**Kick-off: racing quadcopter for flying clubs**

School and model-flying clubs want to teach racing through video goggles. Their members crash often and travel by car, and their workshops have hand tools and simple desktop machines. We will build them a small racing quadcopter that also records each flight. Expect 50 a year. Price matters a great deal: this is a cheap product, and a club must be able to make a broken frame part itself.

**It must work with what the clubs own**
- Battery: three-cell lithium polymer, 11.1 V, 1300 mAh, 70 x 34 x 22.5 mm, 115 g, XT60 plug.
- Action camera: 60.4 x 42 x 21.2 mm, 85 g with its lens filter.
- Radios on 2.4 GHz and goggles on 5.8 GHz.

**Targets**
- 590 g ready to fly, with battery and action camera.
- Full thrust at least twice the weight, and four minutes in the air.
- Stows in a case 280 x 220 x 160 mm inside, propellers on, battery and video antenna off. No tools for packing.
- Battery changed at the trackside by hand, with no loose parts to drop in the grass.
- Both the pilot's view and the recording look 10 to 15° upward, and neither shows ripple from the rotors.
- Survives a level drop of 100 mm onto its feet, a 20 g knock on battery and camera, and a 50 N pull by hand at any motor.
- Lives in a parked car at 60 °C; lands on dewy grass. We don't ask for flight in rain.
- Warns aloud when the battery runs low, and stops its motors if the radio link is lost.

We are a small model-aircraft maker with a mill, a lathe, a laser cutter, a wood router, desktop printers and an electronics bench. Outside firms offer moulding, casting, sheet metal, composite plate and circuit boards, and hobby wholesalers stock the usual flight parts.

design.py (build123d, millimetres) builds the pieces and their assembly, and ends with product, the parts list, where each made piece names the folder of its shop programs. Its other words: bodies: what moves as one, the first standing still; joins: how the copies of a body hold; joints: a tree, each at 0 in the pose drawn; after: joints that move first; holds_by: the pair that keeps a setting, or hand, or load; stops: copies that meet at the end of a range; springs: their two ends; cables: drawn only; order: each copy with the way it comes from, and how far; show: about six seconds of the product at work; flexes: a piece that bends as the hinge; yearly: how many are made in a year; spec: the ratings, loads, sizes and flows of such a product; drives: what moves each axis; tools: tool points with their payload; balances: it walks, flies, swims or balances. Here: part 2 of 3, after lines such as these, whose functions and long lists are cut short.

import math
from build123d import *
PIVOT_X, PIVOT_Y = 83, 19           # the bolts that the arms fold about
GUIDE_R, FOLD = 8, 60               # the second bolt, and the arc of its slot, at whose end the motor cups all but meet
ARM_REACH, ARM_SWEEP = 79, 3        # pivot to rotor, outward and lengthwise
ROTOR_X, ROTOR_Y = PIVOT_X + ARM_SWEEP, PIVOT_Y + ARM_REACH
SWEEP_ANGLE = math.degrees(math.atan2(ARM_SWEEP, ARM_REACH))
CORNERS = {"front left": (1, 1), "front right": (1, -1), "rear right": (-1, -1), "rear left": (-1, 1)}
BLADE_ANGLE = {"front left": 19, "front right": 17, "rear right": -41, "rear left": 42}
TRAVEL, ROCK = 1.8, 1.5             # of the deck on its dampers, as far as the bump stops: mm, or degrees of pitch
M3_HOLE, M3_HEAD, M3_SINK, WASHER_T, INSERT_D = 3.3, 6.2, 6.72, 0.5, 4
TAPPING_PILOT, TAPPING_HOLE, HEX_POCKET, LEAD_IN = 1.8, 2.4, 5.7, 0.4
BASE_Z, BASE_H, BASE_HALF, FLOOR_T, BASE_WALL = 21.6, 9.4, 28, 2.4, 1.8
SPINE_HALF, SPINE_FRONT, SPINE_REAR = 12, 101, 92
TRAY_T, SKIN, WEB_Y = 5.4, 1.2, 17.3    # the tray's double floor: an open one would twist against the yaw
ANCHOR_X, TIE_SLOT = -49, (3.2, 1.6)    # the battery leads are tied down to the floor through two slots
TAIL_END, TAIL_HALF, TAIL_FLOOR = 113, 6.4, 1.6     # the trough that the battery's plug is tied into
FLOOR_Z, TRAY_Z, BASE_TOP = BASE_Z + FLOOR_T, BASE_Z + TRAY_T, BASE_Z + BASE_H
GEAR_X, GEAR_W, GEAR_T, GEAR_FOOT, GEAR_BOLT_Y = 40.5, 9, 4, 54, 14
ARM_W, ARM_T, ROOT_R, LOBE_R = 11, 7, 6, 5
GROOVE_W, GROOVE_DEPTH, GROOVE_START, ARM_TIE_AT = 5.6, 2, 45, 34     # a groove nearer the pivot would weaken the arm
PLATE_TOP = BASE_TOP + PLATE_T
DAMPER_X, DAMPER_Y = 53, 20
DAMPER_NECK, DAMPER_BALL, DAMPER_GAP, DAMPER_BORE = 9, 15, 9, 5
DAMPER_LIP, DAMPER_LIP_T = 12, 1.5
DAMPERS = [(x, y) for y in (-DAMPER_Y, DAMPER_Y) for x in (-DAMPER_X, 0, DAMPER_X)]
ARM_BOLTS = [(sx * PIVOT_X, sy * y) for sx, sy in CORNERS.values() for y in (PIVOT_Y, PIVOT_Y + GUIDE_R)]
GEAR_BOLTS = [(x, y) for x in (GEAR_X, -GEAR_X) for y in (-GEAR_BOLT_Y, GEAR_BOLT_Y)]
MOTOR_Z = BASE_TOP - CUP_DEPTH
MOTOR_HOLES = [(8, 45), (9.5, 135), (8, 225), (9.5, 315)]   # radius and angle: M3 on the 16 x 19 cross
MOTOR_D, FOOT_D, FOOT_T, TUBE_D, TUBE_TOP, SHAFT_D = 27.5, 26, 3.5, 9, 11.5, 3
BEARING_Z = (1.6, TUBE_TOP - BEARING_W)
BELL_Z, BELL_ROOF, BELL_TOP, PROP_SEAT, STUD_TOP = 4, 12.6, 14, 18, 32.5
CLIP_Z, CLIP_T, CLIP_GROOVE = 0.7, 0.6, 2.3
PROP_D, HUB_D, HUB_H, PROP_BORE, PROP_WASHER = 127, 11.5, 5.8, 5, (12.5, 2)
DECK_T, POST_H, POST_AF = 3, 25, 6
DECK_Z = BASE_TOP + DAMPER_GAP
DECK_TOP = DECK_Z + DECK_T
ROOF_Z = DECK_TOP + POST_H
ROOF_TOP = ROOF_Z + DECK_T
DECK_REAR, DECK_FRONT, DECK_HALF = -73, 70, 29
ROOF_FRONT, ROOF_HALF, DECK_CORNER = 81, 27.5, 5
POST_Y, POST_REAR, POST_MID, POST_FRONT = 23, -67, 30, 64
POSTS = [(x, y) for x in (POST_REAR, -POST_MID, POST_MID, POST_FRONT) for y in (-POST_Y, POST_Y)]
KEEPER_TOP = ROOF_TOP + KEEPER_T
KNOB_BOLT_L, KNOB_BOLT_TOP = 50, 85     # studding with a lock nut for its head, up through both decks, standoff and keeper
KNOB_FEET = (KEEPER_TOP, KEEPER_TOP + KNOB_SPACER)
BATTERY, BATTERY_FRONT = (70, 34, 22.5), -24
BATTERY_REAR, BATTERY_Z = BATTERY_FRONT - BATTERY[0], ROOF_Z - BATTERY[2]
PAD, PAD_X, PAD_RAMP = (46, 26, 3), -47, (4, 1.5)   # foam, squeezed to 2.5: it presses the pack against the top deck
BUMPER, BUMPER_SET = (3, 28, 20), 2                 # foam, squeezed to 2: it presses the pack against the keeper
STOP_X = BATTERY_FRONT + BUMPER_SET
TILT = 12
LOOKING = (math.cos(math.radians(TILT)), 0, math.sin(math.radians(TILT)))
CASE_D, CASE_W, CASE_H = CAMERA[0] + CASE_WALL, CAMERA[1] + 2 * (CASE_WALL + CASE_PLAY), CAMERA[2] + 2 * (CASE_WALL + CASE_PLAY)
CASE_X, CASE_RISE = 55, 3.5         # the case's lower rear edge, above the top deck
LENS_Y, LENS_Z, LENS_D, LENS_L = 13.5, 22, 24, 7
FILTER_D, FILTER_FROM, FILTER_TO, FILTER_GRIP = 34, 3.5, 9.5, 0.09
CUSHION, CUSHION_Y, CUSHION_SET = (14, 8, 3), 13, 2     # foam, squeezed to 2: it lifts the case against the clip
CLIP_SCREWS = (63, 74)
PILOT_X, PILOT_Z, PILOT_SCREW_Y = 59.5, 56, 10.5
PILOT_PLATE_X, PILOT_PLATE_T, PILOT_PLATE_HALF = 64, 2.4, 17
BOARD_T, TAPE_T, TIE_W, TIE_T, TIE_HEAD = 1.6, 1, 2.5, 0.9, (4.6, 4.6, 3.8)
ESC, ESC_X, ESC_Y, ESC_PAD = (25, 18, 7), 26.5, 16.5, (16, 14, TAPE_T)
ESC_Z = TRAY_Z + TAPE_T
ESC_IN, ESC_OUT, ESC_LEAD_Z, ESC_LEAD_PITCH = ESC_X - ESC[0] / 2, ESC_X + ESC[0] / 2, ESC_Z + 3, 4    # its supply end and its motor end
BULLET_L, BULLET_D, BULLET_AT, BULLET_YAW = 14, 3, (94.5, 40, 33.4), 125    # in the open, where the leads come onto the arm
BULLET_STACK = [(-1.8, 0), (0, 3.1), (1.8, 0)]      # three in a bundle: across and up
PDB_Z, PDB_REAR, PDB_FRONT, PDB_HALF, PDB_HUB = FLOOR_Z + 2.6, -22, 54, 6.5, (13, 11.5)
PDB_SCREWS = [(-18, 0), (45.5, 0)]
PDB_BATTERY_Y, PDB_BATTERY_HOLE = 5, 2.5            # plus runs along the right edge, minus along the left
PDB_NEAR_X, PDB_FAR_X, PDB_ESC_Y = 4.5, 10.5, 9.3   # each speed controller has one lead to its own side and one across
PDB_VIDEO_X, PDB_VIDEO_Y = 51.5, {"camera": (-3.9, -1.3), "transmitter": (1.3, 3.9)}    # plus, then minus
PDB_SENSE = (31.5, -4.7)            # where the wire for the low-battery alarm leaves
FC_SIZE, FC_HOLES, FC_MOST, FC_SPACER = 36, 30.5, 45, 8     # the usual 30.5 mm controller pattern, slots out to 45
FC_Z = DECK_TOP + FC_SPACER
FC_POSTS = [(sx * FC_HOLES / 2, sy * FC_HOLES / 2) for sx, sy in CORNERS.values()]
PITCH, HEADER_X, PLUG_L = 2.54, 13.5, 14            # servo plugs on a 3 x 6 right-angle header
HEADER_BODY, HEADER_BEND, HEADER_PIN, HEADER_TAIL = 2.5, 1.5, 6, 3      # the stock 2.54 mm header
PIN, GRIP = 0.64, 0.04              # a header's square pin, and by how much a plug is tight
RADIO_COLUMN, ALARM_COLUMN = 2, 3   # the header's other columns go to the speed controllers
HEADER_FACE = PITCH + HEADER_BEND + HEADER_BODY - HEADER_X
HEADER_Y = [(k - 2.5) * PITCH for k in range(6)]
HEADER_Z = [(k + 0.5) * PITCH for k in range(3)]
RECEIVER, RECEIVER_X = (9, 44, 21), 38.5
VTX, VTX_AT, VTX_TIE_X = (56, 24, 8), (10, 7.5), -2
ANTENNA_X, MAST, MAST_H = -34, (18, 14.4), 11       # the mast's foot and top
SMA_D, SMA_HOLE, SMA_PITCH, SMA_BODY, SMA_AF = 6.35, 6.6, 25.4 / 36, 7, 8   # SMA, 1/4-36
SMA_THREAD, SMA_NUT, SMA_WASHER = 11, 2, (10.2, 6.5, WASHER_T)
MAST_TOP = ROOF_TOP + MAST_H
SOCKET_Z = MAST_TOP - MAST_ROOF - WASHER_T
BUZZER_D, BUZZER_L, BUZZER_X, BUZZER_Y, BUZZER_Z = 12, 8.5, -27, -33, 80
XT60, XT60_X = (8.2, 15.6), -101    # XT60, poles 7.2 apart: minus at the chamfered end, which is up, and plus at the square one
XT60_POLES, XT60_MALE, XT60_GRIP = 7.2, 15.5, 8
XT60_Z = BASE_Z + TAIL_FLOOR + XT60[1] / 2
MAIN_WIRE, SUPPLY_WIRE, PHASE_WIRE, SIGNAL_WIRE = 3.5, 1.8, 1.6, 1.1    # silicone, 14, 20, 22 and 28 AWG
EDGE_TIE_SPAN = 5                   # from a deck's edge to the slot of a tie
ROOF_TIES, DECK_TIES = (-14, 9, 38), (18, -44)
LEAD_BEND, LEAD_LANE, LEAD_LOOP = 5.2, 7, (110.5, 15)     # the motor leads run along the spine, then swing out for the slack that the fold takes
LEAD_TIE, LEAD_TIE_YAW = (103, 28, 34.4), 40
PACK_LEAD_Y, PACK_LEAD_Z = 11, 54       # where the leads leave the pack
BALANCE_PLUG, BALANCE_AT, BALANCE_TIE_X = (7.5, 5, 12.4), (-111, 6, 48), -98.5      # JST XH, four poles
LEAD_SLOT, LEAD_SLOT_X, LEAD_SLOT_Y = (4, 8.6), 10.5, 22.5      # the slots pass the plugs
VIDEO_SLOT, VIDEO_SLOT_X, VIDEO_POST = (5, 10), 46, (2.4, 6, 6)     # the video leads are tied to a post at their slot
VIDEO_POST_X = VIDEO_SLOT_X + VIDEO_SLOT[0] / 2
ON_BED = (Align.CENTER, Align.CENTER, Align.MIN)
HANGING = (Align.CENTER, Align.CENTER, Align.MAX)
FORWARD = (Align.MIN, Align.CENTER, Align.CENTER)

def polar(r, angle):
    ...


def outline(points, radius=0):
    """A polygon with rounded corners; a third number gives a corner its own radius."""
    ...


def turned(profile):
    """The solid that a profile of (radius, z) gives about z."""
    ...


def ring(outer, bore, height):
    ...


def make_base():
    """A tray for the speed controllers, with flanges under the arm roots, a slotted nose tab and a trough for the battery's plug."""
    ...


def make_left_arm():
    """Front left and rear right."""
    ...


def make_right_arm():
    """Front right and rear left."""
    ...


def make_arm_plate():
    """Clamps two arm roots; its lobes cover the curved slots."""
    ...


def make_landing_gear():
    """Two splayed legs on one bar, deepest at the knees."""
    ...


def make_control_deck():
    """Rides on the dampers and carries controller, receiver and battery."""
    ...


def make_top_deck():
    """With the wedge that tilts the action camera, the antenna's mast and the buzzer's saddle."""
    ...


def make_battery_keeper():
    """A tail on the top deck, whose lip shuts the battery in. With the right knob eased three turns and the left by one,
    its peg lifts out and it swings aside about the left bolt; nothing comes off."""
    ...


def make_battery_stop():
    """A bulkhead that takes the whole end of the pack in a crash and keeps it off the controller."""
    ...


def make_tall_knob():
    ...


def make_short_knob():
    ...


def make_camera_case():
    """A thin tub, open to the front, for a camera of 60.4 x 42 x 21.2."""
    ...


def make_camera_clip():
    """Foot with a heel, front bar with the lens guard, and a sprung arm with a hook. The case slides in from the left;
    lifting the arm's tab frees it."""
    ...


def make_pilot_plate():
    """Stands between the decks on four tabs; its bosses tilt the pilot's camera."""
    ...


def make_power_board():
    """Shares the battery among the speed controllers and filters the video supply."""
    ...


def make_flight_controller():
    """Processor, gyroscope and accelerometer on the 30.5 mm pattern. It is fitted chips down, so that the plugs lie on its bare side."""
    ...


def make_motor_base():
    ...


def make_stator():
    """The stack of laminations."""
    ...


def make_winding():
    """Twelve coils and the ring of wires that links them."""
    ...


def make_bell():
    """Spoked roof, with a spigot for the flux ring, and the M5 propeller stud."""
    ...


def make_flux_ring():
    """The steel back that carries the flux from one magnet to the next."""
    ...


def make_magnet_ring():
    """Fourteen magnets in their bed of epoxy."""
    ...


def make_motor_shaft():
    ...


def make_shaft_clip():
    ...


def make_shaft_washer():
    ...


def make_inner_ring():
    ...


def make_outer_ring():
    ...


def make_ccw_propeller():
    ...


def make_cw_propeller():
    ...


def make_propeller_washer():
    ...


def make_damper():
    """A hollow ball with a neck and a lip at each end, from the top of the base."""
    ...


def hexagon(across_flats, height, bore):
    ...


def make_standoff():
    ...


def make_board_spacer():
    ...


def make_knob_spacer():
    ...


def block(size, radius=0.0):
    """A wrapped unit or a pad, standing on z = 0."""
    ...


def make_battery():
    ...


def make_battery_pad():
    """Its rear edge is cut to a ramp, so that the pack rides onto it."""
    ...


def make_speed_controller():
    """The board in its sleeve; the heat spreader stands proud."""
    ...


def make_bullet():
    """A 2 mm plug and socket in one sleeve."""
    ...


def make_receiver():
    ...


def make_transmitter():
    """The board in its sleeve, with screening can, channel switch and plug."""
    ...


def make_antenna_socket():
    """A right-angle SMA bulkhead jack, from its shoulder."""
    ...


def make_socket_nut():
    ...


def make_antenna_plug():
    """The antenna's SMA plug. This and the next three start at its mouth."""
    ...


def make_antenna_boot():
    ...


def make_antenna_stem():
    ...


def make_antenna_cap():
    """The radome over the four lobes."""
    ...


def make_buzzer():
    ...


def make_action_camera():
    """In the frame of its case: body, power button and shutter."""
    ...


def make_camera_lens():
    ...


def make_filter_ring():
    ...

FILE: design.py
def make_filter_glass():
    return turned([(0, LENS_L + 0.5), (FILTER_D / 2 - 1.4, LENS_L + 0.5), (FILTER_D / 2 - 1.4, LENS_L + 1.7), (0, LENS_L + 1.7)])


def make_pilot_camera():
    """A board camera, from the front of its board, looking along x."""
    with BuildPart() as part:
        with BuildSketch(Plane.YZ):
            RectangleRounded(26, 21, 1.5)
            with Locations((PILOT_SCREW_Y, 0), (-PILOT_SCREW_Y, 0)):
                Circle(TAPPING_HOLE / 2, mode=Mode.SUBTRACT)
        extrude(amount=-1.2)
        Box(2.4, 14, 14, align=FORWARD)
        with Locations((-3.2, -3, 5)):
            Box(2, 6, 1, align=FORWARD)
        add(turned([(0, 0), (6.6, 0), (6.6, 10), (6, 10), (6, 17), (7, 17), (7, 23), (5.5, 23), (4.5, 22), (0, 22.7)]), rotation=(0, 90, 0))
    return part.part


def make_camera_plug():
    with BuildPart() as part:
        with Locations((-6.2, -3, 5)):
            Box(5, 8, 4, align=FORWARD)
        with Locations((-3.2, -3, 5)):
            Box(2, 6 - GRIP, 1 - GRIP, align=FORWARD, mode=Mode.SUBTRACT)
    return part.part


def make_pin_header():
    """3 x 6 right-angle pins, from the board's bare side; they point forward over it."""
    with BuildPart() as part:
        with Locations((HEADER_FACE - HEADER_BODY / 2, 0, 0)):
            Box(HEADER_BODY, 6 * PITCH, 3 * PITCH, align=ON_BED)
        for row, z in enumerate(HEADER_Z):
            x = (1 - row) * PITCH - HEADER_X
            with Locations(*((x, y, z + PIN / 2) for y in HEADER_Y)):
                Box(PIN, PIN, z + PIN / 2 + HEADER_TAIL, align=HANGING)
            with Locations(*((x, y, z) for y in HEADER_Y)):
                Box(HEADER_FACE + HEADER_PIN - x, PIN, PIN, align=FORWARD)
    return part.part


def header_plug(rows):
    """A plug on the pins at these heights."""
    with BuildPart() as part:
        with Locations((HEADER_FACE, 0, (rows[0] + rows[-1]) / 2)):
            Box(PLUG_L, PITCH - 0.1, len(rows) * PITCH - 0.1, align=FORWARD)
        chamfer(part.edges().filter_by(Axis.X).group_by(Axis.Z)[-1], 0.5)
        with Locations(*((HEADER_FACE, 0, z) for z in rows)):
            Box(HEADER_PIN + 0.5, PIN - GRIP, PIN - GRIP, align=FORWARD, mode=Mode.SUBTRACT)
    return part.part


def xt60_section(less):
    w, h = XT60[0] / 2 - less, XT60[1] / 2 - less
    return outline([(-w, -h), (w, -h), (w, h - 2.4), (w - 2.4, h), (2.4 - w, h), (-w, h - 2.4)], 0.4)


def xt60_half(length, grip_at):
    """A housing that runs from x = 0 toward the tail, with a ribbed finger grip on each side."""
    with BuildPart() as part:
        with BuildSketch(Plane.YZ):
            add(xt60_section(0))
        extrude(amount=-length)
        with Locations(*((-grip_at, y, z) for y in (XT60[0] / 2, -XT60[0] / 2) for z in (-4.5, -1, 2.5))):
            Box(length - 3, 0.8, 1.4, mode=Mode.SUBTRACT)
    return part.part


def make_frame_plug():
    with BuildPart() as part:
        add(xt60_half(XT60_MALE, XT60_MALE / 2))
        with BuildSketch(Plane.YZ.offset(-XT60_MALE)):
            add(xt60_section(0.9))
        extrude(amount=7.5, mode=Mode.SUBTRACT)
    return part.part


def make_battery_plug():
    with BuildPart() as part:
        add(xt60_half(XT60_GRIP, XT60_GRIP / 2))
        with BuildSketch(Plane.YZ):
            add(xt60_section(0.9 - GRIP / 2))
        extrude(amount=7.5)
    return part.part


def cable_tie(inside, heads, tail=None):
    """A 2.5 mm tie, drawn tight round a profile of (y, z, radius); heads and tail: (y, z, angle)."""
    with BuildPart() as part:
        with BuildSketch(Plane.YZ):
            offset(outline(inside), TIE_T)
            if tail:
                with Locations(Location((tail[0], tail[1]), tail[2])):
                    Rectangle(9, TIE_T, align=(Align.MIN, Align.CENTER))
        extrude(amount=TIE_W / 2, both=True)
        with Locations(*(Location((0, y, z), (angle, 0, 0)) for y, z, angle in heads)):
            add(block(TIE_HEAD, 0.7))
        with BuildSketch(Plane.YZ):
            add(outline(inside))
        extrude(amount=TIE_HEAD[0], both=True, mode=Mode.SUBTRACT)
    return part.part


def make_arm_tie():
    w = ARM_W / 2
    return cable_tie([(-w, 0, 0), (w, 0, 0), (w, ARM_T + 4.4, 4.3), (-w, ARM_T + 4.4, 4.3)], [(w - 0.3, ARM_T + 1.2, -70)])


def make_edge_tie(more_heads=(), tail=None):
    """Through a slot and round a deck's edge, with room for a lead on top."""
    span, top = EDGE_TIE_SPAN, DECK_T + 1.6
    return cable_tie([(0, 0, 0), (span, 0, 0), (span, top, 1.2), (0, top, 1.2)], [(span - 1.2, top, 0), *more_heads], tail)


def make_tailed_tie():
    return make_edge_tie(tail=(1, -0.4, -85))


def make_double_tie():
    return make_edge_tie(more_heads=[(0, -1.2, 90)])


def make_lead_tie():
    """Bundles the three leads of a motor."""
    return cable_tie([(-3, -1.6, 1.2), (3, -1.6, 1.2), (3, 1.2, 1.2), (-3, 1.2, 1.2)], [(3, 0, -90)])


def make_video_tie():
    """Holds the video leads against their post."""
    w, back = VIDEO_POST[1] / 2, -VIDEO_POST[0]
    return cable_tie([(-w, back, 0), (w, back, 0), (w, SIGNAL_WIRE, 0.5), (-w, SIGNAL_WIRE, 0.5)], [(w, back / 2, -90)])


def make_anchor_tie():
    """Through the floor and over both battery leads."""
    w, h = MAIN_WIRE, TRAY_T + MAIN_WIRE
    return cable_tie([(-w, 0, 0), (w, 0, 0), (w, h, 1.7), (-w, h, 1.7)], [(0, 0, 180)])


def make_plug_tie():
    """Holds the frame's half of the XT60 down in its trough."""
    w, top = XT60[0] / 2, TAIL_FLOOR + XT60[1]
    half = [(TAIL_HALF, 0), (TAIL_HALF, TRAY_T), (w, top - 2.4), (w - 2.4, top)]
    return cable_tie([*half, *((-y, z) for y, z in reversed(half))], [(0, 0, 180)])


def make_balance_tie():
    """Keeps the balance lead on the battery's main leads, out of the propeller's reach."""
    return cable_tie([(-2.4, -4.7, 0.6), (2.6, -4.7, 1.7), (2.6, 4.7, 1.7), (-2.4, 4.7, 0.6)], [(2.6, 0, -90)])


def make_transmitter_tie():
    w, h = VTX[1] / 2, DECK_T + TAPE_T + VTX[2]
    return cable_tie([(-w, 0, 0), (w, 0, 0), (w, h, 1), (-w, h, 1)], [(1 - w, h, 0), (w - 1, h, 0)])


def make_safety_tie():
    """A loose loop through a damper and round both levels, from the damper's axis."""
    out, bore = DAMPER_Y - DECK_HALF - 0.3, TIE_T / 2 - DAMPER_BORE / 2
    low, high = BASE_Z - TRAVEL, DECK_TOP + DAMPER_LIP_T
    return cable_tie([(out, low, 2), (bore, low, 2), (bore, high, 0.4), (out, high, 1.5)], [((out + bore) / 2, low, 180)], ((out + bore) / 2, low - 1, -100))


def make_post_tie():
    """Holds the aerial to a standoff."""
    w = POST_AF / 2
    return cable_tie([(-w, -3.5, 1.5), (w + 1.3, -3.5, 1.5), (w + 1.3, 3.5, 1.5), (-w, 3.5, 1.5)], [(w + 1.3, 0, -90)])


# ================================================================ standard parts
def screw(d, length, head, socket):
    """head: its profile of (radius, z) from the shank up; socket: across the flats of its drive."""
    with BuildPart() as part:
        add(turned([(0, -length), (d / 2 - 0.35, -length), (d / 2, 0.35 - length), *head, (0, head[-1][1])]))
        with BuildSketch(Plane.XY.offset(head[-1][1])):
            if socket:
                RegularPolygon(socket / 2, 6, major_radius=False)
            else:
                Rectangle(0.9 * d, 0.22 * d)
                Rectangle(0.22 * d, 0.9 * d)
        extrude(amount=-0.35 * d, mode=Mode.SUBTRACT)
    return part.part


def button_screw(length):
    return screw(3, length, [(1.5, 0), (2.85, 0), (2.85, 0.3), (2.3, 1.1), (1.3, 1.65)], 2)


def pan_screw(length):
    return screw(3, length, [(1.5, 0), (2.8, 0), (2.8, 1.1), (2.4, 1.9), (1.6, 2.4)], 0)


def sunk_screw(length):
    return screw(3, length, [(1.5, -1.86), (M3_SINK / 2, 0)], 2)


def tapping_screw(length):
    return screw(2.2, length, [(1.1, 0), (2.1, 0), (2.1, 1), (1.4, 1.8)], 0)


def studding(length):
    return turned([(0, 0), (1.15, 0), (1.5, -0.35), (1.5, 0.35 - length), (1.15, -length), (0, -length)])


def make_insert():
    return turned([(1.5, 0), (2, 0), (2, -4), (1.5, -4)])


def hexagon_bolt(length):
    with BuildPart() as part:
        add(hexagon(5.5, 2, 3))
        add(turned([(0, -length), (1.15, -length), (1.5, 0.35 - length), (1.5, 2), (0, 2)]))
    return part.part


def lock_nut(d, across_flats, flats, height):
    with BuildPart() as part:
        add(hexagon(across_flats, flats, d))
        r = across_flats / 2 - 0.2
        add(turned([(d / 2, flats), (r, flats), (r, height - 0.5), (r - 0.5, height), (d / 2, height)]))
    return part.part


# ================================================================ where things stand
FLIP = Rot(180, 0, 0)
MOTORS = [Pos(sx * ROTOR_X, sy * ROTOR_Y, MOTOR_Z) * Rot(0, 0, 90 - 90 * sy) for sx, sy in CORNERS.values()]
PROPS = [Pos(sx * ROTOR_X, sy * ROTOR_Y, MOTOR_Z + PROP_SEAT) * Rot(0, 0, BLADE_ANGLE[name]) for name, (sx, sy) in CORNERS.items()]
ARMS = [Pos(sx * PIVOT_X, sy * PIVOT_Y, FLOOR_Z) * Rot(0, 0, 90 - 90 * sx) for sx, sy in CORNERS.values()]
ARM_TIES = [Pos(sx * (PIVOT_X + ARM_SWEEP * ARM_TIE_AT / ARM_REACH), sy * (PIVOT_Y + ARM_TIE_AT), FLOOR_Z) * Rot(0, 0, 90 - sx * sy * SWEEP_ANGLE)
            for sx, sy in CORNERS.values()]
CASE_AT = Pos(CASE_X, 0, ROOF_TOP + CASE_RISE) * Rot(0, -TILT, 0)
CUSHIONS = [CASE_AT * Pos(CASE_D / 2, y, -CUSHION_SET) for y in (CUSHION_Y, -CUSHION_Y)]
LENS_AT = CASE_AT * Pos(CASE_D, LENS_Y, LENS_Z) * Rot(0, 90, 0)
PILOT_AT = Pos(PILOT_X, 0, PILOT_Z) * Rot(0, -TILT, 0)
ANTENNA_AT = Pos(ANTENNA_X, 0, SOCKET_Z + SMA_THREAD - 5)
PLUG_AT = Pos(XT60_X, 0, XT60_Z)
HEADER_AT = Pos(0, 0, FC_Z + BOARD_T)
BULLETS = [Pos(*BULLET_AT) * Rot(0, 0, BULLET_YAW) * Pos(0, across, up) for across, up in BULLET_STACK]    # at the front left
KNOBS = [Pos(POST_REAR, y, foot) for y, foot in zip((-POST_Y, POST_Y), KNOB_FEET)]

if __name__ == "__main__":
    left_arm, right_arm, arm_plate, gear = make_left_arm(), make_right_arm(), make_arm_plate(), make_landing_gear()
    motor_base, stator, winding = make_motor_base(), make_stator(), make_winding()
    bell, flux_ring, magnets = make_bell(), make_flux_ring(), make_magnet_ring()
    shaft, clip, shim, inner_ring, outer_ring = make_motor_shaft(), make_shaft_clip(), make_shaft_washer(), make_inner_ring(), make_outer_ring()
    cw, ccw, prop_washer, prop_nut = make_cw_propeller(), make_ccw_propeller(), make_propeller_washer(), lock_nut(5, 8, 4.7, 6.2)
    arm_bolt, gear_bolt, motor_screw, nut, washer = button_screw(20), hexagon_bolt(12), button_screw(8), lock_nut(3, 5.5, 2.4, 4), ring(7, 3.2, WASHER_T)
    deck_screw, board_screw, board_nut, clip_screw, insert = pan_screw(10), pan_screw(16), hexagon(5.5, 2.4, 3), sunk_screw(6), make_insert()
    small_screw, knob_bolt, cushion = tapping_screw(6.5), studding(KNOB_BOLT_L), block(CUSHION)
    damper, standoff, spacer, plug = make_damper(), make_standoff(), make_board_spacer(), header_plug(HEADER_Z)
    esc, esc_pad, bullet = make_speed_controller(), block(ESC_PAD), make_bullet()
    arm_tie, edge_tie, safety_tie, post_tie, lead_tie = make_arm_tie(), make_edge_tie(), make_safety_tie(), make_post_tie(), make_lead_tie()
    assembly = Compound(children=[
        Pos(0, 0, BASE_Z) * make_base(),  # Base-1
        *[Pos(x, 0, 0) * gear for x in (GEAR_X, -GEAR_X)],  # Landing gear
        *[Pos(x, y, FLOOR_Z) * gear_bolt for x, y in GEAR_BOLTS],  # Gear bolt
        *[Pos(x, y, BASE_Z - GEAR_T) * FLIP * nut for x, y in GEAR_BOLTS],  # Gear nut
        Pos(0, 0, PDB_Z) * make_power_board(),  # Power board-1
        *[Pos(x, y, PDB_Z + BOARD_T) * small_screw for x, y in PDB_SCREWS],  # Power board screw
        *[Pos(sx * ESC_X, sy * ESC_Y, TRAY_Z) * esc_pad for sx, sy in CORNERS.values()],  # Controller tape
        *[Pos(sx * ESC_X, sy * ESC_Y, ESC_Z) * esc for sx, sy in CORNERS.values()],  # Speed controller
        *[Pos(sx * x, sy * y, z) * Rot(0, 0, sx * sy * BULLET_YAW) * bullet for sx, sy in CORNERS.values() for x, y, z in (at.position for at in BULLETS)],  # Bullet connector
        Pos(ANCHOR_X, 0, BASE_Z) * make_anchor_tie(),  # Anchor tie-1
        ARMS[0] * left_arm,  # Front left arm-1
        ARMS[1] * right_arm,  # Front right arm-1
        ARMS[2] * left_arm,  # Rear right arm-1
        ARMS[3] * right_arm,  # Rear left arm-1
        Pos(PIVOT_X, 0, BASE_TOP) * arm_plate,  # Front arm plate-1
        Pos(-PIVOT_X, 0, BASE_TOP) * Rot(0, 0, 180) * arm_plate,  # Rear arm plate-1
        *[Pos(x, y, PLATE_TOP) * washer for x, y in ARM_BOLTS],  # Steel washer
        *[Pos(x, y, PLATE_TOP + WASHER_T) * washer for x, y in ARM_BOLTS],  # Wave washer
        *[Pos(x, y, PLATE_TOP + 2 * WASHER_T) * arm_bolt for x, y in ARM_BOLTS],  # Arm bolt
        *[Pos(x, y, BASE_Z - WASHER_T) * washer for x, y in ARM_BOLTS],  # Nylon washer
        *[Pos(x, y, BASE_Z - WASHER_T) * FLIP * nut for x, y in ARM_BOLTS],  # Arm nut
        *[at * arm_tie for at in ARM_TIES[:2]],  # Front arm tie
        *[at * arm_tie for at in ARM_TIES[2:]],  # Rear arm tie
        *[at * motor_base for at in MOTORS],  # Motor base
        *[at * stator for at in MOTORS],  # Stator
        *[at * winding for at in MOTORS],  # Winding
        *[at * Pos(0, 0, z) * outer_ring for at in MOTORS for z in BEARING_Z],  # Bearing outer ring
        *[at * Pos(0, 0, z) * inner_ring for at in MOTORS for z in BEARING_Z],  # Bearing inner ring
        *[at * bell for at in MOTORS],  # Bell
        *[at * Pos(0, 0, BELL_Z) * flux_ring for at in MOTORS],  # Flux ring
        *[at * magnets for at in MOTORS],  # Magnet ring
        *[at * shaft for at in MOTORS],  # Motor shaft
        *[at * Pos(0, 0, CLIP_Z + CLIP_T) * shim for at in MOTORS],  # Shaft washer
        *[at * Pos(0, 0, CLIP_Z) * clip for at in MOTORS],  # Shaft clip
        *[at * Pos(*polar(*hole), FLOOR_Z - MOTOR_Z) * FLIP * washer for at in MOTORS for hole in MOTOR_HOLES],  # Motor washer
        *[at * Pos(*polar(*hole), FLOOR_Z - MOTOR_Z - WASHER_T) * FLIP * motor_screw for at in MOTORS for hole in MOTOR_HOLES],  # Motor screw
        PROPS[0] * cw,  # Front left propeller-1
        PROPS[1] * ccw,  # Front right propeller-1
        PROPS[2] * cw,  # Rear right propeller-1
        PROPS[3] * ccw,  # Rear left propeller-1
        *[at * Pos(0, 0, HUB_H) * prop_washer for at in PROPS],  # Propeller washer
        *[at * Pos(0, 0, HUB_H + PROP_WASHER[1]) * prop_nut for at in PROPS],  # Propeller nut
        *[Pos(x, y, BASE_TOP) * damper for x, y in DAMPERS],  # Damper
        *[Rot(0, 0, turn) * Pos(0, -DAMPER_Y, 0) * safety_tie for turn in (0, 180)],  # Safety tie
        Pos(0, 0, DECK_Z) * make_control_deck(),  # Control deck-1
        *[Pos(x, y, DECK_TOP) * standoff for x, y in POSTS],  # Standoff
        *[Pos(x, y, DECK_Z) * FLIP * deck_screw for x, y in POSTS[2:]],  # Lower deck screw
        *[Pos(x, y, KNOB_BOLT_TOP) * knob_bolt for x, y in POSTS[:2]],  # Knob bolt
        *[Pos(x, y, DECK_Z) * FLIP * nut for x, y in POSTS[:2]],  # Knob bolt nut
        *[Pos(x, y, DECK_TOP) * spacer for x, y in FC_POSTS],  # Board spacer
        *[Pos(x, y, DECK_Z) * FLIP * board_screw for x, y in FC_POSTS],  # Spacer screw
        HEADER_AT * Rot(0, 180, 0) * make_flight_controller(),  # Flight controller-1
        *[Pos(x, y, FC_Z + BOARD_T) * board_nut for x, y in FC_POSTS],  # Board nut
        HEADER_AT * make_pin_header(),  # Pin header-1
        *[HEADER_AT * Pos(0, y, 0) * plug for k, y in enumerate(HEADER_Y) if k != ALARM_COLUMN],  # Servo plug
        HEADER_AT * Pos(0, HEADER_Y[ALARM_COLUMN], 0) * header_plug(HEADER_Z[:2]),  # Buzzer plug-1
        HEADER_AT * Pos(0, HEADER_Y[ALARM_COLUMN], 0) * header_plug(HEADER_Z[2:]),  # Sense plug-1
        Pos(RECEIVER_X, 0, DECK_TOP) * block((RECEIVER[0] - 2.4, 30, TAPE_T)),  # Receiver tape-1
        Pos(RECEIVER_X, 0, DECK_TOP + TAPE_T) * make_receiver(),  # Receiver-1
        Pos(PILOT_PLATE_X, 0, DECK_TOP) * make_pilot_plate(),  # Pilot camera plate-1
        PILOT_AT * make_pilot_camera(),  # Pilot camera-1
        PILOT_AT * make_camera_plug(),  # Camera plug-1
        *[PILOT_AT * Pos(-1.2, y, 0) * Rot(0, -90, 0) * small_screw for y in (PILOT_SCREW_Y, -PILOT_SCREW_Y)],  # Pilot camera screw
        Pos(PAD_X, 0, DECK_TOP) * make_battery_pad(),  # Battery pad-1
        Pos(STOP_X, 0, DECK_TOP) * make_battery_stop(),  # Battery stop-1
        Pos(STOP_X - BUMPER[0] / 2, 0, BATTERY_Z + (BATTERY[2] - BUMPER[2]) / 2) * block(BUMPER),  # Battery bumper-1
        Pos(BATTERY_FRONT - BATTERY[0] / 2, 0, BATTERY_Z) * make_battery(),  # Battery-1
        Pos(*BALANCE_AT) * block(BALANCE_PLUG, 0.4),  # Balance plug-1
        Pos(BALANCE_TIE_X, PACK_LEAD_Y - 0.8, PACK_LEAD_Z) * make_balance_tie(),  # Balance tie-1
        PLUG_AT * make_frame_plug(),  # Frame plug-1
        Pos((XT60_X - TAIL_END) / 2, 0, BASE_Z) * make_plug_tie(),  # Plug tie-1
        PLUG_AT * Pos(-XT60_MALE, 0, 0) * make_battery_plug(),  # Battery plug-1
        Pos(0, 0, ROOF_Z) * make_top_deck(),  # Top deck-1
        *[Pos(x, y, ROOF_TOP) * deck_screw for x, y in POSTS[2:]],  # Upper deck screw
        Pos(POST_REAR, 0, ROOF_TOP) * make_battery_keeper(),  # Battery keeper-1
        Pos(POST_REAR, POST_Y, KEEPER_TOP) * make_knob_spacer(),  # Knob spacer-1
        KNOBS[0] * make_tall_knob(),  # Tall knob-1
        KNOBS[1] * make_short_knob(),  # Short knob-1
        *[at * FLIP * insert for at in KNOBS],  # Knob insert
        Pos(*VTX_AT, ROOF_TOP) * block((VTX[0] - 10, VTX[1] - 6, TAPE_T)),  # Transmitter tape-1
        Pos(*VTX_AT, ROOF_TOP + TAPE_T) * make_transmitter(),  # Video transmitter-1
        Pos(VTX_TIE_X, VTX_AT[1], ROOF_Z) * make_transmitter_tie(),  # Transmitter tie-1
        Pos(ANTENNA_X, 0, SOCKET_Z) * make_antenna_socket(),  # Antenna socket-1
        Pos(ANTENNA_X, 0, SOCKET_Z) * ring(*SMA_WASHER),  # Socket washer-1
        Pos(ANTENNA_X, 0, MAST_TOP) * ring(*SMA_WASHER),  # Socket lock washer-1
        Pos(ANTENNA_X, 0, MAST_TOP + WASHER_T) * make_socket_nut(),  # Socket nut-1
        ANTENNA_AT * make_antenna_plug(),  # Antenna plug-1
        ANTENNA_AT * make_antenna_boot(),  # Antenna boot-1
        ANTENNA_AT * make_antenna_stem(),  # Antenna stem-1
        ANTENNA_AT * make_antenna_cap(),  # Antenna cap-1
        Pos(BUZZER_X, BUZZER_Y, BUZZER_Z) * make_buzzer(),  # Buzzer-1
        Pos(ROOF_TIES[0], -ROOF_HALF, ROOF_Z) * make_tailed_tie(),  # Tailed tie-1
        *[Pos(x, -ROOF_HALF, ROOF_Z) * edge_tie for x in ROOF_TIES[1:]],  # White deck tie
        Pos(DECK_TIES[0], -DECK_HALF, DECK_Z) * make_double_tie(),  # Double tie-1
        Pos(LEAD_TIE[0], -LEAD_TIE[1], LEAD_TIE[2]) * Rot(0, 0, -90 - LEAD_TIE_YAW) * lead_tie,  # Lead tie-1
        Pos(VIDEO_POST_X, 0, DECK_TOP + VIDEO_POST[2] / 2) * Rot(0, -90, 0) * make_video_tie(),  # Video tie-1
        Pos(DECK_TIES[1], -DECK_HALF, DECK_Z) * edge_tie,  # Black deck tie-1
        *[Pos(POST_FRONT, -POST_Y, DECK_TOP + z) * Rot(0, 0, 180) * Rot(0, 90, 0) * post_tie for z in (8, 18)],  # Aerial tie
        Pos(CASE_X, 0, ROOF_TOP) * make_camera_clip(),  # Camera clip-1
        *[Pos(x, 0, ROOF_TOP) * FLIP * insert for x in CLIP_SCREWS],  # Clip insert
        *[Pos(x, 0, ROOF_Z) * FLIP * clip_screw for x in CLIP_SCREWS],  # Clip screw
        *[at * cushion for at in CUSHIONS],  # Camera cushion
        CASE_AT * make_camera_case(),  # Camera case-1
        CASE_AT * make_action_camera(),  # Action camera-1
        LENS_AT * make_camera_lens(),  # Camera lens-1
        LENS_AT * make_filter_ring(),  # Filter ring-1
        LENS_AT * make_filter_glass(),  # Filter glass-1
    ])


# ================================================================ the product
BLACK, GREEN, TEAL, WHITE = "#1d1d20 plastic", "#12a862 plastic", "#0f9c82 plastic", "#e9ece6 plastic"
MOTOR = "brushless outrunner motor 2204 2300 KV 12 A 11.1 V, N42SH magnets"
ANTENNA = "circular polarised antenna 5.8 GHz with SMA plug"
ACTION_CAMERA = "action camera 1080p with its own cell, 60.4 x 42 x 21.2"


def printed(folder, finish):
    return {"folder": folder, "material": "ABS", "finish": finish}


def unit(name, material, finish, grams, **more):
    return {"bought": name, "material": material, "finish": finish, "grams": grams, **more}


def nylon(name, grams, **more):
    return unit(name, "PA6", WHITE, grams, **more)


def tie(finish):
    return unit("nylon cable tie 2.5 mm", "PA6", finish, 0.2, flexible=True)


def tape():
    return unit(f"double-sided foam tape {TAPE_T} mm", "foam", "black rubber", 0.2)


def thread(male, d, pitch, low, high, x=0, y=0):
    return {"male": male, "d": d, "pitch": pitch, "from": [x, y, low], "to": [x, y, high]}


def copies(name, count, first=1):
    return [f"{name}-{k}" for k in range(first, first + count)]


def of_corner(k, **counts):
    """The copies that belong to corner k, from the number that each corner has of a piece."""
    return [copy for name, n in counts.items() for copy in copies(name.replace("_", " "), n, k * n + 1)]


def fixed_half(k):
    return of_corner(k, Motor_base=1, Stator=1, Winding=1, Bearing_outer_ring=2)


def turning_half(k):
    return of_corner(k, Bell=1, Flux_ring=1, Magnet_ring=1, Motor_shaft=1, Bearing_inner_ring=2, Shaft_washer=1, Shaft_clip=1)


def put(names, way=(0, 0, 1), travel=30, **more):
    return {"put": [names] if isinstance(names, str) else names, "from": list(way), "travel": travel, **more}


def tied(names):
    return {"put": names, "in_place": "tied"}


NAMES = list(CORNERS)
ARM = [f"{name.capitalize()} arm-1" for name in NAMES]
PROP = [f"{name.capitalize()} propeller-1" for name in NAMES]
ARM_TIE = copies("Front arm tie", 2) + copies("Rear arm tie", 2)
ROOF_TIE = ["Tailed tie-1", *copies("White deck tie", 2)]
ARM_PLATE = ["Front arm plate-1"] * 2 + ["Rear arm plate-1"] * 2
HEADER_PLUGS = [*copies("Servo plug", 5), "Buzzer plug-1", "Sense plug-1"]
AERIAL = ["Antenna plug-1", "Antenna boot-1", "Antenna stem-1", "Antenna cap-1"]
ESCS = copies("Speed controller", 4)
ABOVE, BELOW, AHEAD, BEHIND = (0, 0, 1), (0, 0, -1), (1, 0, 0), (-1, 0, 0)
BACKWARD = tuple(-v for v in LOOKING)


def parked(k):
    """Rotor angles that let arm k fold: its own blade ends nearly lengthwise, its neighbour's lies across."""
    (sx, sy), other = CORNERS[NAMES[k]], NAMES[3 - k]
    shortest = lambda angle: (angle + 90) % 180 - 90
    return {f"{NAMES[k]} rotor": shortest(sx * sy * (15 - FOLD) - BLADE_ANGLE[NAMES[k]]), f"{other} rotor": shortest(90 - BLADE_ANGLE[other])}


def spun(turns):
    """Diagonal rotors turn the same way, neighbours against each other."""
    return {f"{name} rotor": -sx * sy * 360 * turns for name, (sx, sy) in CORNERS.items()}


def stowed(fold):
    """The arms folded so far, with the blades of each side kept parallel."""
    return {joint: value for name, (sx, sy) in CORNERS.items()
            for joint, value in ((f"{name} fold", fold), (f"{name} rotor", sy * 30 - sx * sy * fold - BLADE_ANGLE[name]))}


WIRE = {"black": "#151515", "red": "#d0242a", "white": "#f0f0ec", "yellow": "#e6c020", "tan": "#c49a80"}


def cable(d, colour, *points):
    """points: (body, place, direction) from one end to the other."""
    return {"d": d, "finish": f"{WIRE[colour]} plastic", "through": [[body, [round(v, 2) for v in at], [round(v, 2) for v in way]] for body, at, way in points]}


def mirrored(sx, sy, *points):
    """Points that are given for the front left corner, carried over to another one."""
    return [(body, (sx * at[0], sy * at[1], at[2]), (sx * way[0], sy * way[1], way[2])) for body, at, way in points]

def motor_leads(name):
    """Three phases: from across the speed controller's end along the spine, under the arm plate, round a loop that the fold takes up
    to the bullets, and on along the groove."""
    sx, sy = CORNERS[name]
    arm, ahead = f"{name} arm", (*polar(1, BULLET_YAW), 0)
    for k, bullet in enumerate(BULLETS):
        side = 1.7 * (1 - k)
        lane, low = LEAD_LANE - side, TRAY_Z + 1.4
        end = lambda way: (arm, tuple((bullet * Pos(way * BULLET_L / 2, 0, 0)).position), ahead)
        groove = lambda reach, z: (PIVOT_X + ARM_SWEEP * reach / ARM_REACH + side, PIVOT_Y + reach, z)
        y, turn = ESC_Y + (k - 1) * ESC_LEAD_PITCH, 50 + 10 * k
        across, along = polar(LEAD_BEND, turn)
        start = [("frame", (ESC_OUT, y, ESC_LEAD_Z), AHEAD), ("frame", (ESC_OUT + along, y - LEAD_BEND + across, ESC_LEAD_Z), (*polar(1, -turn), 0)),
                 ("frame", (DAMPER_X, lane, low + 1.4), (1, 0, -0.1)), ("frame", (PIVOT_X + 4, lane, low), AHEAD)]
        if sx > 0:
            loop = [("frame", (98, lane, 32.4), (1, 0, 0.4)), ("frame", (LEAD_LOOP[0] + side, LEAD_LOOP[1], 35), (0, 1, 0))]
        else:
            loop = [("frame", (SPINE_REAR + 3, lane + 0.4, low + 0.4), (1, 0.25, 0.1)), ("frame", (LEAD_LOOP[0] + 1.5 + side, LEAD_LOOP[1] + 2, 31), (0, 1, 0.2))]
        across = polar(side, LEAD_TIE_YAW)
        loop.append(("frame", (LEAD_TIE[0] + across[0], LEAD_TIE[1] + across[1], LEAD_TIE[2]), (*polar(1, 90 + LEAD_TIE_YAW), 0)))
        yield cable(PHASE_WIRE, "black", *mirrored(sx, sy, *start, *loop, end(-1)))
        yield cable(PHASE_WIRE, "black", *mirrored(sx, sy, end(1), (arm, groove(ARM_TIE_AT, BASE_TOP + 1.8 + k % 2), (0.1 * k - 0.35, 1, -0.25)),
                                                   (arm, groove(GROOVE_START, BASE_TOP + 1.4), (0, 1, -0.15)),
                                                   (arm, groove(GROOVE_START + 13, BASE_TOP - GROOVE_DEPTH + 1.3), (0, 1, 0)),
                                                   (arm, groove(ARM_REACH - FOOT_D / 2, MOTOR_Z + 1.8), (0, 1, 0))))


def supply_leads(name):
    """From a speed controller's inner end to the power board: the outer lead to the rail on its own side, the inner one arched across."""
    sx, sy = CORNERS[name]
    near, far = ("black", "red") if sy > 0 else ("red", "black")
    top, arch = PDB_Z + BOARD_T, 34.6 + sy
    yield cable(SUPPLY_WIRE, near, *mirrored(sx, sy, ("frame", (ESC_IN, ESC_Y + ESC_LEAD_PITCH, ESC_LEAD_Z), (-1, -0.2, 0.2)),
                                             ("frame", (8.4, 15.2, 33), (-0.5, -1, 0)), ("frame", (PDB_NEAR_X, PDB_ESC_Y, top), (-0.25, -0.3, -1))))
    yield cable(SUPPLY_WIRE, far, *mirrored(sx, sy, ("frame", (ESC_IN, ESC_Y - ESC_LEAD_PITCH, ESC_LEAD_Z), (-1, -0.2, 0.2)),
                                            ("frame", (8.4, 5.5, arch - 0.5), (0, -1, 0.2)), ("frame", (9.6, -2.5, arch), (0.2, -1, -0.15)),
                                            ("frame", (PDB_FAR_X, -PDB_ESC_Y, top), (0, -0.2, -1))))


def battery_leads():
    """Battery to plug, and plug to power board: under the rear arm plate and along the floor of the tray, well below the deck."""
    r = MAIN_WIRE / 2
    for colour, pole in (("red", -1), ("black", 1)):    # plus lies low in the plug and to the right on the board
        z, pack = XT60_Z + pole * XT60_POLES / 2, PACK_LEAD_Z + 2.5 * pole
        yield cable(MAIN_WIRE, colour, ("deck", (BATTERY_REAR, PACK_LEAD_Y, pack), BEHIND), ("deck", (BALANCE_TIE_X - 1.5, PACK_LEAD_Y, pack), BEHIND),
                    ("frame", (-121, 19, 46 + 3 * pole), (-1, 0.15, -0.55)), ("frame", (-135, 10, 36.5 + 3.3 * pole), (0, -1, -0.55)),
                    ("frame", (XT60_X - XT60_MALE - XT60_GRIP, 0, z), AHEAD))
        floor, board = (pole * r, TRAY_Z + r), (pole * PDB_BATTERY_Y, PDB_Z + BOARD_T + r)
        yield cable(MAIN_WIRE, colour, ("frame", (XT60_X, 0, z), (1, 0.2 * pole, -0.25 * pole)), ("frame", (-SPINE_REAR + 3.5 + 2.5 * pole, *floor), AHEAD),
                    ("frame", (ANCHOR_X + 1, *floor), AHEAD), ("frame", (PDB_REAR, *board), AHEAD), ("frame", (0, *board), AHEAD))


def balance_lead():
    """One wire to each end of the three cells."""
    for k, colour in enumerate(("black", "yellow", "white", "red")):
        y, z = PACK_LEAD_Y - 2.5, PACK_LEAD_Z + 2.5 * (k - 1.5)
        yield cable(SIGNAL_WIRE, colour, ("deck", (BATTERY_REAR, y, z), BEHIND), ("deck", (BALANCE_TIE_X - 1.5, y, z), BEHIND),
                    ("deck", (BALANCE_AT[0] + BALANCE_PLUG[0] / 2, BALANCE_AT[1], z), (-1, -0.2, 0)))


def servo_lead(column, route, colours=("black", "red", "white"), first=0):
    """The wires of one plug; route(k) gives the further points of wire k, counted upward from the middle row."""
    for k, colour in enumerate(colours, first):
        yield cable(SIGNAL_WIRE, colour, ("deck", (HEADER_FACE + PLUG_L, HEADER_Y[column], FC_Z + BOARD_T + HEADER_Z[k]), AHEAD), *route(k - 1))


def to_controller(sx, sy):
    """Round the side of the flight controller and down through the deck to a speed controller."""
    def route(k):
        slot = LEAD_SLOT_Y + 1.2 * k
        if sx < 0:      # arched over the USB socket
            turn = [("deck", (11, sy * 10.3, 57.6 + 2 * k), (0, sy, 0.3)), ("deck", (3, sy * 17.5, 60 + 1.4 * k), (-1, sy * 0.6, 0)),
                    ("deck", (-LEAD_SLOT_X, sy * slot, 50), BELOW)]
        else:
            turn = [("deck", (14, sy * 10, 58 + 2 * k), (0, sy, 0.3)), ("deck", (11.6, sy * (19 + 0.6 * k), 57.5 + 1.3 * k), (-0.2, sy, -0.7))]
        return [*turn, ("deck", (sx * LEAD_SLOT_X, sy * slot, DECK_TOP - 1), BELOW),
                ("frame", (sx * ESC_IN, sy * (ESC_Y + 1.2 * k), ESC_LEAD_Z + 2.2), (sx, -0.5 * sy, -0.3))]
    return route


def to_receiver(k):
    return [("deck", (17, -9, 60 + 1.8 * k), (0, -1, 0.4)), ("deck", (7, -19, 63.5 + 1.2 * k), (-1, -0.6, 0)), ("deck", (1.5, -25, 59 + 1.2 * k), (0, -0.7, -1)),
            ("deck", (12, -28.5, 53 + 1.2 * k), AHEAD), ("deck", (28, -28.5, 58 + 1.3 * k), (1, 0, 0.5)),
            ("deck", (RECEIVER_X - 1, -RECEIVER[1] / 2, 61 + 1.3 * k), (0.3, 1, 0))]


def to_buzzer(k):
    y = -ROOF_HALF + 1.2 - 1.2 * k
    return [("deck", (20.5, -8, 58 + 1.8 * k), (0, -1, 0.3)), ("deck", (21 - 1.2 * k, -23, 61.5), (0.1, -1, 0.1)),
            ("deck", (22 - 1.2 * k, -30.5, 67.5), (0, -0.1, 1)), ("deck", (ROOF_TIES[1] + 6, y, ROOF_TOP + 1.3), (-1, 0.15, -0.1)),
            ("deck", (ROOF_TIES[1], y, ROOF_TOP + 0.8), BEHIND), ("deck", (ROOF_TIES[0], y, ROOF_TOP + 0.8), BEHIND),
            ("deck", (BUZZER_X + BUZZER_L / 2, BUZZER_Y + 2 - 1.2 * k, BUZZER_Z - 3.5), (-1, -0.4, 0.4))]


def to_sense(k):
    """Over the board's edge and down through the deck's window to the power board."""
    return [("deck", (23.5, 2, 53), BELOW), ("deck", (23.5, -5, DECK_Z + 1), (0, -0.4, -1)), ("frame", (28, -5.6, 35.4), (1, 0, -0.5)),
            ("frame", (*PDB_SENSE, PDB_Z + BOARD_T), BELOW)]


def video_leads():
    """Filtered supply, bowed for the dampers' travel, up to transmitter and pilot's camera, and the video from one to the other."""
    post = VIDEO_POST_X - SIGNAL_WIRE / 2
    rise = lambda y: [("frame", (PDB_VIDEO_X, y, PDB_Z + BOARD_T + 0.3), (1, 0, 0.15)), ("frame", (PDB_VIDEO_X + 4, 0.85 * y, 32.6), ABOVE),
                      ("frame", (post + 3.8, 0.7 * y, 36.3), BEHIND), ("deck", (post, 0.55 * y, DECK_Z), ABOVE),
                      ("deck", (post, 0.55 * y, DECK_TOP + VIDEO_POST[2]), ABOVE)]
    plug = lambda y: ("deck", (VTX_AT[0] + VTX[0] / 2, y, ROOF_TOP + 5), BEHIND)
    socket = lambda y, way: ("deck", tuple((PILOT_AT * Pos(-6.2, y, 5)).position), way)
    for colour, y in zip(("red", "black"), PDB_VIDEO_Y["transmitter"]):
        yield cable(SIGNAL_WIRE, colour, *rise(y), ("deck", (VIDEO_SLOT_X - 1, 7 + y, ROOF_TOP - 1), ABOVE), plug(8 + y))
    for colour, y in zip(("red", "black"), PDB_VIDEO_Y["camera"]):
        yield cable(SIGNAL_WIRE, colour, *rise(y), ("deck", (VIDEO_SLOT_X + 1.5, y / 2 - 2, 54), (0, -0.3, 1)), socket(y / 2 - 3.5, LOOKING))
    for colour, y in (("yellow", -2.3), ("black", -0.7)):
        yield cable(SIGNAL_WIRE, colour, socket(y, BACKWARD), ("deck", (VIDEO_SLOT_X - 0.5, y + 3, ROOF_TOP - 1.5), (-0.15, 0.1, 1)), plug(y + 4))


# Rails:   battery, 11.1 V, 48 A at full throttle -> XT60, the only disconnect -> 14 AWG -> power board, with 470 uF across it
#          power board, 11.1 V, 12 A each -> 20 AWG -> four speed controllers -> 22 AWG, 2 mm bullets -> motors
#          power board, 10.6 V, 0.4 A behind a 1 A fuse and a filter of 220 uH and 220 uF (corner 0.7 kHz) -> video transmitter and pilot's camera;
#          video -> transmitter -> pigtail -> antenna
#          rear right speed controller, 5 V, 1 A -> its servo lead -> flight controller (3.3 V on board), receiver, buzzer
# Signals: receiver -> flight controller -> one servo lead to each speed controller. The motors have no brake or encoder;
#          a disarm command or loss of signal stops them. The action camera runs on its own cell.
#          power board, battery voltage through 10 kilohms -> sense wire -> flight controller, which sounds the buzzer when the pack runs low.
#          The pack has no protection chip and the motors have no fuses, as a cut-off would drop the craft.
CABLES = [
    *(lead for name in NAMES for leads in (motor_leads, supply_leads) for lead in leads(name)),
    *battery_leads(), *balance_lead(),
    *servo_lead(0, to_controller(-1, -1)), *servo_lead(1, to_controller(1, -1)), *servo_lead(RADIO_COLUMN, to_receiver),
    *servo_lead(ALARM_COLUMN, to_buzzer, ("black", "red")), *servo_lead(ALARM_COLUMN, to_sense, ("yellow",), first=2),
    *servo_lead(4, to_controller(1, 1)), *servo_lead(5, to_controller(-1, 1)),
    *video_leads(),
    cable(1.8, "tan", ("deck", (ANTENNA_X, SMA_BODY, SOCKET_Z - SMA_BODY / 2), (0, 1, 0)), ("deck", (-27, 16, 78), (1, 0.3, 0)),
          ("deck", (VTX_AT[0] - VTX[0] / 2, 16, ROOF_TOP + 4.5), (1, 0, -0.2))),
    # the receiver's two aerials
    cable(SIGNAL_WIRE, "white", ("deck", (RECEIVER_X + 1, -RECEIVER[1] / 2, 57), (0, -1, -0.5)), ("deck", (45, -28, 49), (1, 0, -0.9)),
          ("deck", (57, -28.5, 44.5), (1, 0.1, 0)), ("deck", (POST_FRONT, -POST_Y - 3.65, 50), ABOVE), ("deck", (POST_FRONT, -POST_Y - 3.65, 63), ABOVE),
          ("deck", (60, -31, 70), (-0.8, -0.5, 0.7)), ("deck", (53, -33, 79), (-0.35, 0, 1)), ("deck", (40, -31.5, 139), (-0.22, 0, 1))),
    cable(SIGNAL_WIRE, "white", ("deck", (RECEIVER_X - 1, -RECEIVER[1] / 2, 50), (0, -1, 0)), ("deck", (36, -30.2, 43), (-0.4, -0.1, -1)),
          ("deck", (29, -30.5, 37.5), BEHIND), ("deck", (DECK_TIES[0] + TIE_HEAD[0] / 2, -30.5, 39), (-1, 0, 0.2))),
]

product = {
    "name": "Hovership folding FPV quadcopter",
    "yearly": 50,
    "pieces": {
        "Base": printed("base", BLACK),
        "Landing gear": printed("landing_gear", "#55595c plastic"),
        "Front left arm": printed("left_arm", TEAL),
        "Front right arm": printed("right_arm", TEAL),
        "Rear right arm": printed("left_arm", BLACK),
        "Rear left arm": printed("right_arm", BLACK),
        "Front arm plate": printed("arm_plate", TEAL),
        "Rear arm plate": printed("arm_plate", BLACK),
        "Control deck": printed("control_deck", GREEN),
        "Top deck": printed("top_deck", TEAL),
        "Battery keeper": printed("battery_keeper", TEAL),
        "Battery stop": printed("battery_stop", GREEN),
        "Tall knob": printed("tall_knob", "#1f5596 plastic"),
        "Short knob": printed("short_knob", GREEN),
        "Camera case": printed("camera_case", "#06b39c plastic"),
        "Camera clip": printed("camera_clip", "#06b39c plastic"),
        "Pilot camera plate": printed("pilot_plate", BLACK),
        "Power board": {"folder": "power_board", "material": "FR4", "finish": BLACK},
        "Flight controller": {"folder": "flight_controller", "material": "FR4", "finish": BLACK},
        "Motor base": unit(MOTOR, "aluminium 6061-T6", "black paint", 4.5, threads=[thread(False, 3, 0.5, 0, FOOT_T, *polar(*hole)) for hole in MOTOR_HOLES]),
        "Stator": unit(MOTOR, "electrical steel M270-35A", "dark grey paint", 5),
        "Winding": unit(MOTOR, "copper", "copper", 4),
        "Bearing outer ring": unit(MOTOR, "bearing steel 100Cr6", "steel", 0.3),
        "Bearing inner ring": unit(MOTOR, "bearing steel 100Cr6", "steel", 0.15),
        "Bell": unit(MOTOR, "aluminium 6061-T6", "black paint", 2.3, threads=[thread(True, 5, 0.8, PROP_SEAT + 4, STUD_TOP)]),
        "Flux ring": unit(MOTOR, "mild steel S235", "black paint", 4.2),
        "Magnet ring": unit(MOTOR, "neodymium", "nickel", 3.5),
        "Motor shaft": unit(MOTOR, "stainless steel 420", "steel", 0.9),
        "Shaft washer": unit(MOTOR, "brass C260", "brass", 0.02),
        "Shaft clip": unit(MOTOR, "spring steel", "steel", 0.1),
        "Front left propeller": unit("propeller 5 x 3 inch, clockwise", "PC", "#22ee4a plastic", 3),
        "Front right propeller": unit("propeller 5 x 3 inch, anticlockwise", "PC", "#22ee4a plastic", 3),
        "Rear right propeller": unit("propeller 5 x 3 inch, clockwise", "PC", BLACK, 3),
        "Rear left propeller": unit("propeller 5 x 3 inch, anticlockwise", "PC", BLACK, 3),
        "Propeller washer": unit("propeller washer 5.2 x 12.5 x 2", "aluminium 6061-T6", "black paint", 0.4),
        "Propeller nut": {"bought": "ISO7040 M5", "finish": "blackened steel"},
        "Motor screw": {"bought": "ISO7380 M3x8", "finish": "blackened steel"},     # with a nylon locking patch: liquid threadlocker cracks ABS
        "Motor washer": {"bought": "ISO7089 M3", "finish": "blackened steel"},
        "Arm bolt": {"bought": "ISO7380 M3x20", "finish": "chrome"},
        "Wave washer": {"bought": "DIN137 M3", "finish": "chrome"},     # keeps the fold's friction as the plastic shrinks, creeps and wears
        "Arm nut": {"bought": "ISO10511 M3", "finish": "zinc steel"},
        "Steel washer": {"bought": "ISO7089 M3", "finish": "chrome"},
        "Nylon washer": {"bought": "NYLON M3"},
        "Gear bolt": {"bought": "ISO4017 M3x12"},
        "Gear nut": {"bought": "ISO10511 M3"},
        "Power board screw": {"bought": "TAPPING 2.2x6.5"},
        "Pilot camera screw": {"bought": "TAPPING 2.2x6.5"},
        "Lower deck screw": nylon("ISO7045 M3x10", 0.13),
        "Upper deck screw": nylon("ISO7045 M3x10", 0.13),
        "Spacer screw": nylon("ISO7045 M3x16", 0.18),
        "Board nut": nylon("ISO4032 M3", 0.05),
        "Clip screw": {"bought": "ISO10642 M3x6"},
        "Clip insert": {"bought": "INSERT M3x4"},
        "Knob bolt": {"bought": f"ROD M3x{KNOB_BOLT_L}"},
        "Knob bolt nut": {"bought": "ISO10511 M3"},
        "Knob insert": {"bought": "INSERT M3x4"},
        "Knob spacer": nylon("nylon spacer 3.2 x 6.5 x 6", 0.2),
        "Standoff": nylon("nylon hexagon standoff M3 x 25, female", 0.7, threads=[thread(False, 3, 0.5, 0, POST_H)]),
        "Board spacer": nylon("nylon hexagon standoff M3 x 8, female", 0.2, threads=[thread(False, 3, 0.5, 0, FC_SPACER)]),
        "Damper": unit("vibration damper ball for 9 mm holes", "silicone", "#4a6fd0 plastic", 1.4),
        "Speed controller": unit("brushless speed controller 12 A 11.1 V with 5 V 1 A regulator, in its sleeve", "FR4", "#b0504a plastic", 9),
        "Bullet connector": unit("bullet connector pair 2 mm 20 A, sleeved", "brass C360", BLACK, 0.4),
        "Controller tape": tape(),
        "Receiver tape": tape(),
        "Transmitter tape": tape(),
        "Battery pad": unit("self-adhesive foam pad 3 mm, faced with slick PET film", "foam", "black rubber", 0.5),
        "Battery bumper": unit("self-adhesive foam pad 3 mm", "foam", WHITE, 0.2),
        "Camera cushion": unit("self-adhesive foam pad 3 mm", "foam", "black rubber", 0.05),
        "Battery": unit("lithium polymer battery 3S 11.1 V 1300 mAh 45C", "PVC", "#161a5e plastic", 115),
        "Frame plug": unit("XT60 plug 60 A, male", "PA6", "#f0bd18 plastic", 3.4),
        "Battery plug": unit("XT60 plug 60 A, female", "PA6", "#f0bd18 plastic", 3.4),
        "Balance plug": nylon("JST XH plug, 4 poles, on the battery's balance lead", 0.4),
        "Camera plug": nylon("JST ZH plug, 4 poles", 0.2),
        "Pin header": unit("right-angle pin header 3 x 6, 2.54 mm", "brass C260", "brass", 1.5),
        "Servo plug": unit("servo plug, 3 poles, 2.54 mm", "PA6", BLACK, 0.4),
        "Buzzer plug": unit("header plug, 2 poles, 2.54 mm", "PA6", BLACK, 0.3),
        "Sense plug": unit("header plug, 1 pole, 2.54 mm", "PA6", BLACK, 0.15),
        "Receiver": unit("radio receiver 2.4 GHz 5 V with summed output", "ABS", BLACK, 9),
        "Video transmitter": unit("video transmitter 5.8 GHz 250 mW 12 V, in its sleeve", "FR4", "#26242a plastic", 18),
        "Pilot camera": unit("board camera 12 V 1 W with 2.8 mm lens", "ABS", BLACK, 11),
        "Buzzer": unit("buzzer 5 V 30 mA, 12 mm", "ABS", BLACK, 1.6),
        "Antenna socket": unit("SMA bulkhead jack, right-angle, on a pigtail", "brass C360", "gold", 3, threads=[thread(True, SMA_D, SMA_PITCH, 1, SMA_THREAD)]),
        "Socket nut": unit("SMA nut 1/4-36", "brass C360", "gold", 0.4, threads=[thread(False, SMA_D, SMA_PITCH, 0, SMA_NUT)]),
        "Socket washer": unit("SMA flat washer 6.5 x 10.2 x 0.5", "brass C260", "gold", 0.2),
        "Socket lock washer": unit("SMA toothed lock washer 6.5 x 10.2 x 0.5", "phosphor bronze", "gold", 0.2),
        "Antenna plug": unit(ANTENNA, "brass C360", "gold", 2.5, threads=[thread(False, SMA_D, SMA_PITCH, 0, 5)]),
        "Antenna boot": unit(ANTENNA, "PVC", BLACK, 1),
        "Antenna stem": unit(ANTENNA, "copper", "#d0142c plastic", 2.5),
        "Antenna cap": unit(ANTENNA, "ABS", BLACK, 6),
        "Action camera": unit(ACTION_CAMERA, "ABS", "#f1f1f1 plastic", 66),
        "Camera lens": unit(ACTION_CAMERA, "ABS", BLACK, 6),
        "Filter ring": unit("push-on lens filter 34 mm", "aluminium 6061-T6", "black paint", 4),
        "Filter glass": unit("push-on lens filter 34 mm", "glass", "clear", 2.5),
        "Front arm tie": tie(WHITE),
        "Rear arm tie": tie(BLACK),
        "Safety tie": tie(BLACK),
        "White deck tie": tie(WHITE),
        "Tailed tie": tie(WHITE),
        "Double tie": tie(WHITE),
        "Lead tie": tie(WHITE),
        "Black deck tie": tie(BLACK),
        "Anchor tie": tie(BLACK),
        "Plug tie": tie(BLACK),
        "Video tie": tie(BLACK),
        "Balance tie": tie(BLACK),
        "Transmitter tie": tie(WHITE),
        "Aerial tie": tie(WHITE),
    },
    "bodies": {
        "frame": ["Base-1"],
        "deck": ["Control deck-1", "Top deck-1", *copies("Standoff", 8), *copies("Lower deck screw", 6), *copies("Upper deck screw", 6),
                 *copies("Board spacer", 4), *copies("Spacer screw", 4), *copies("Board nut", 4), "Flight controller-1", "Pin header-1",
                 *HEADER_PLUGS, "Receiver tape-1", "Receiver-1", "Pilot camera plate-1", "Pilot camera-1", *copies("Pilot camera screw", 2),
                 "Battery pad-1", "Battery stop-1", "Battery bumper-1", "Battery-1", "Battery keeper-1", "Knob spacer-1",
                 "Tall knob-1", "Short knob-1", *copies("Knob insert", 2), *copies("Knob bolt", 2), *copies("Knob bolt nut", 2), "Socket washer-1", "Socket lock washer-1",
                 "Transmitter tape-1", "Video transmitter-1", "Transmitter tie-1", "Antenna socket-1", "Socket nut-1", *AERIAL, "Buzzer-1",
                 *ROOF_TIE, "Double tie-1", "Video tie-1", "Balance plug-1", "Balance tie-1", "Camera plug-1", "Black deck tie-1",
                 *copies("Aerial tie", 2), "Camera clip-1", *copies("Clip insert", 2),
                 *copies("Clip screw", 2), *copies("Camera cushion", 2), "Camera case-1", "Action camera-1", "Camera lens-1", "Filter ring-1", "Filter glass-1"],
        **{f"{name} arm": [ARM[k], ARM_TIE[k], *fixed_half(k), *of_corner(k, Motor_screw=4, Motor_washer=4, Bullet_connector=3)] for k, name in enumerate(NAMES)},
        **{f"{name} rotor": [PROP[k], *turning_half(k), *of_corner(k, Propeller_washer=1, Propeller_nut=1)] for k, name in enumerate(NAMES)},
    },
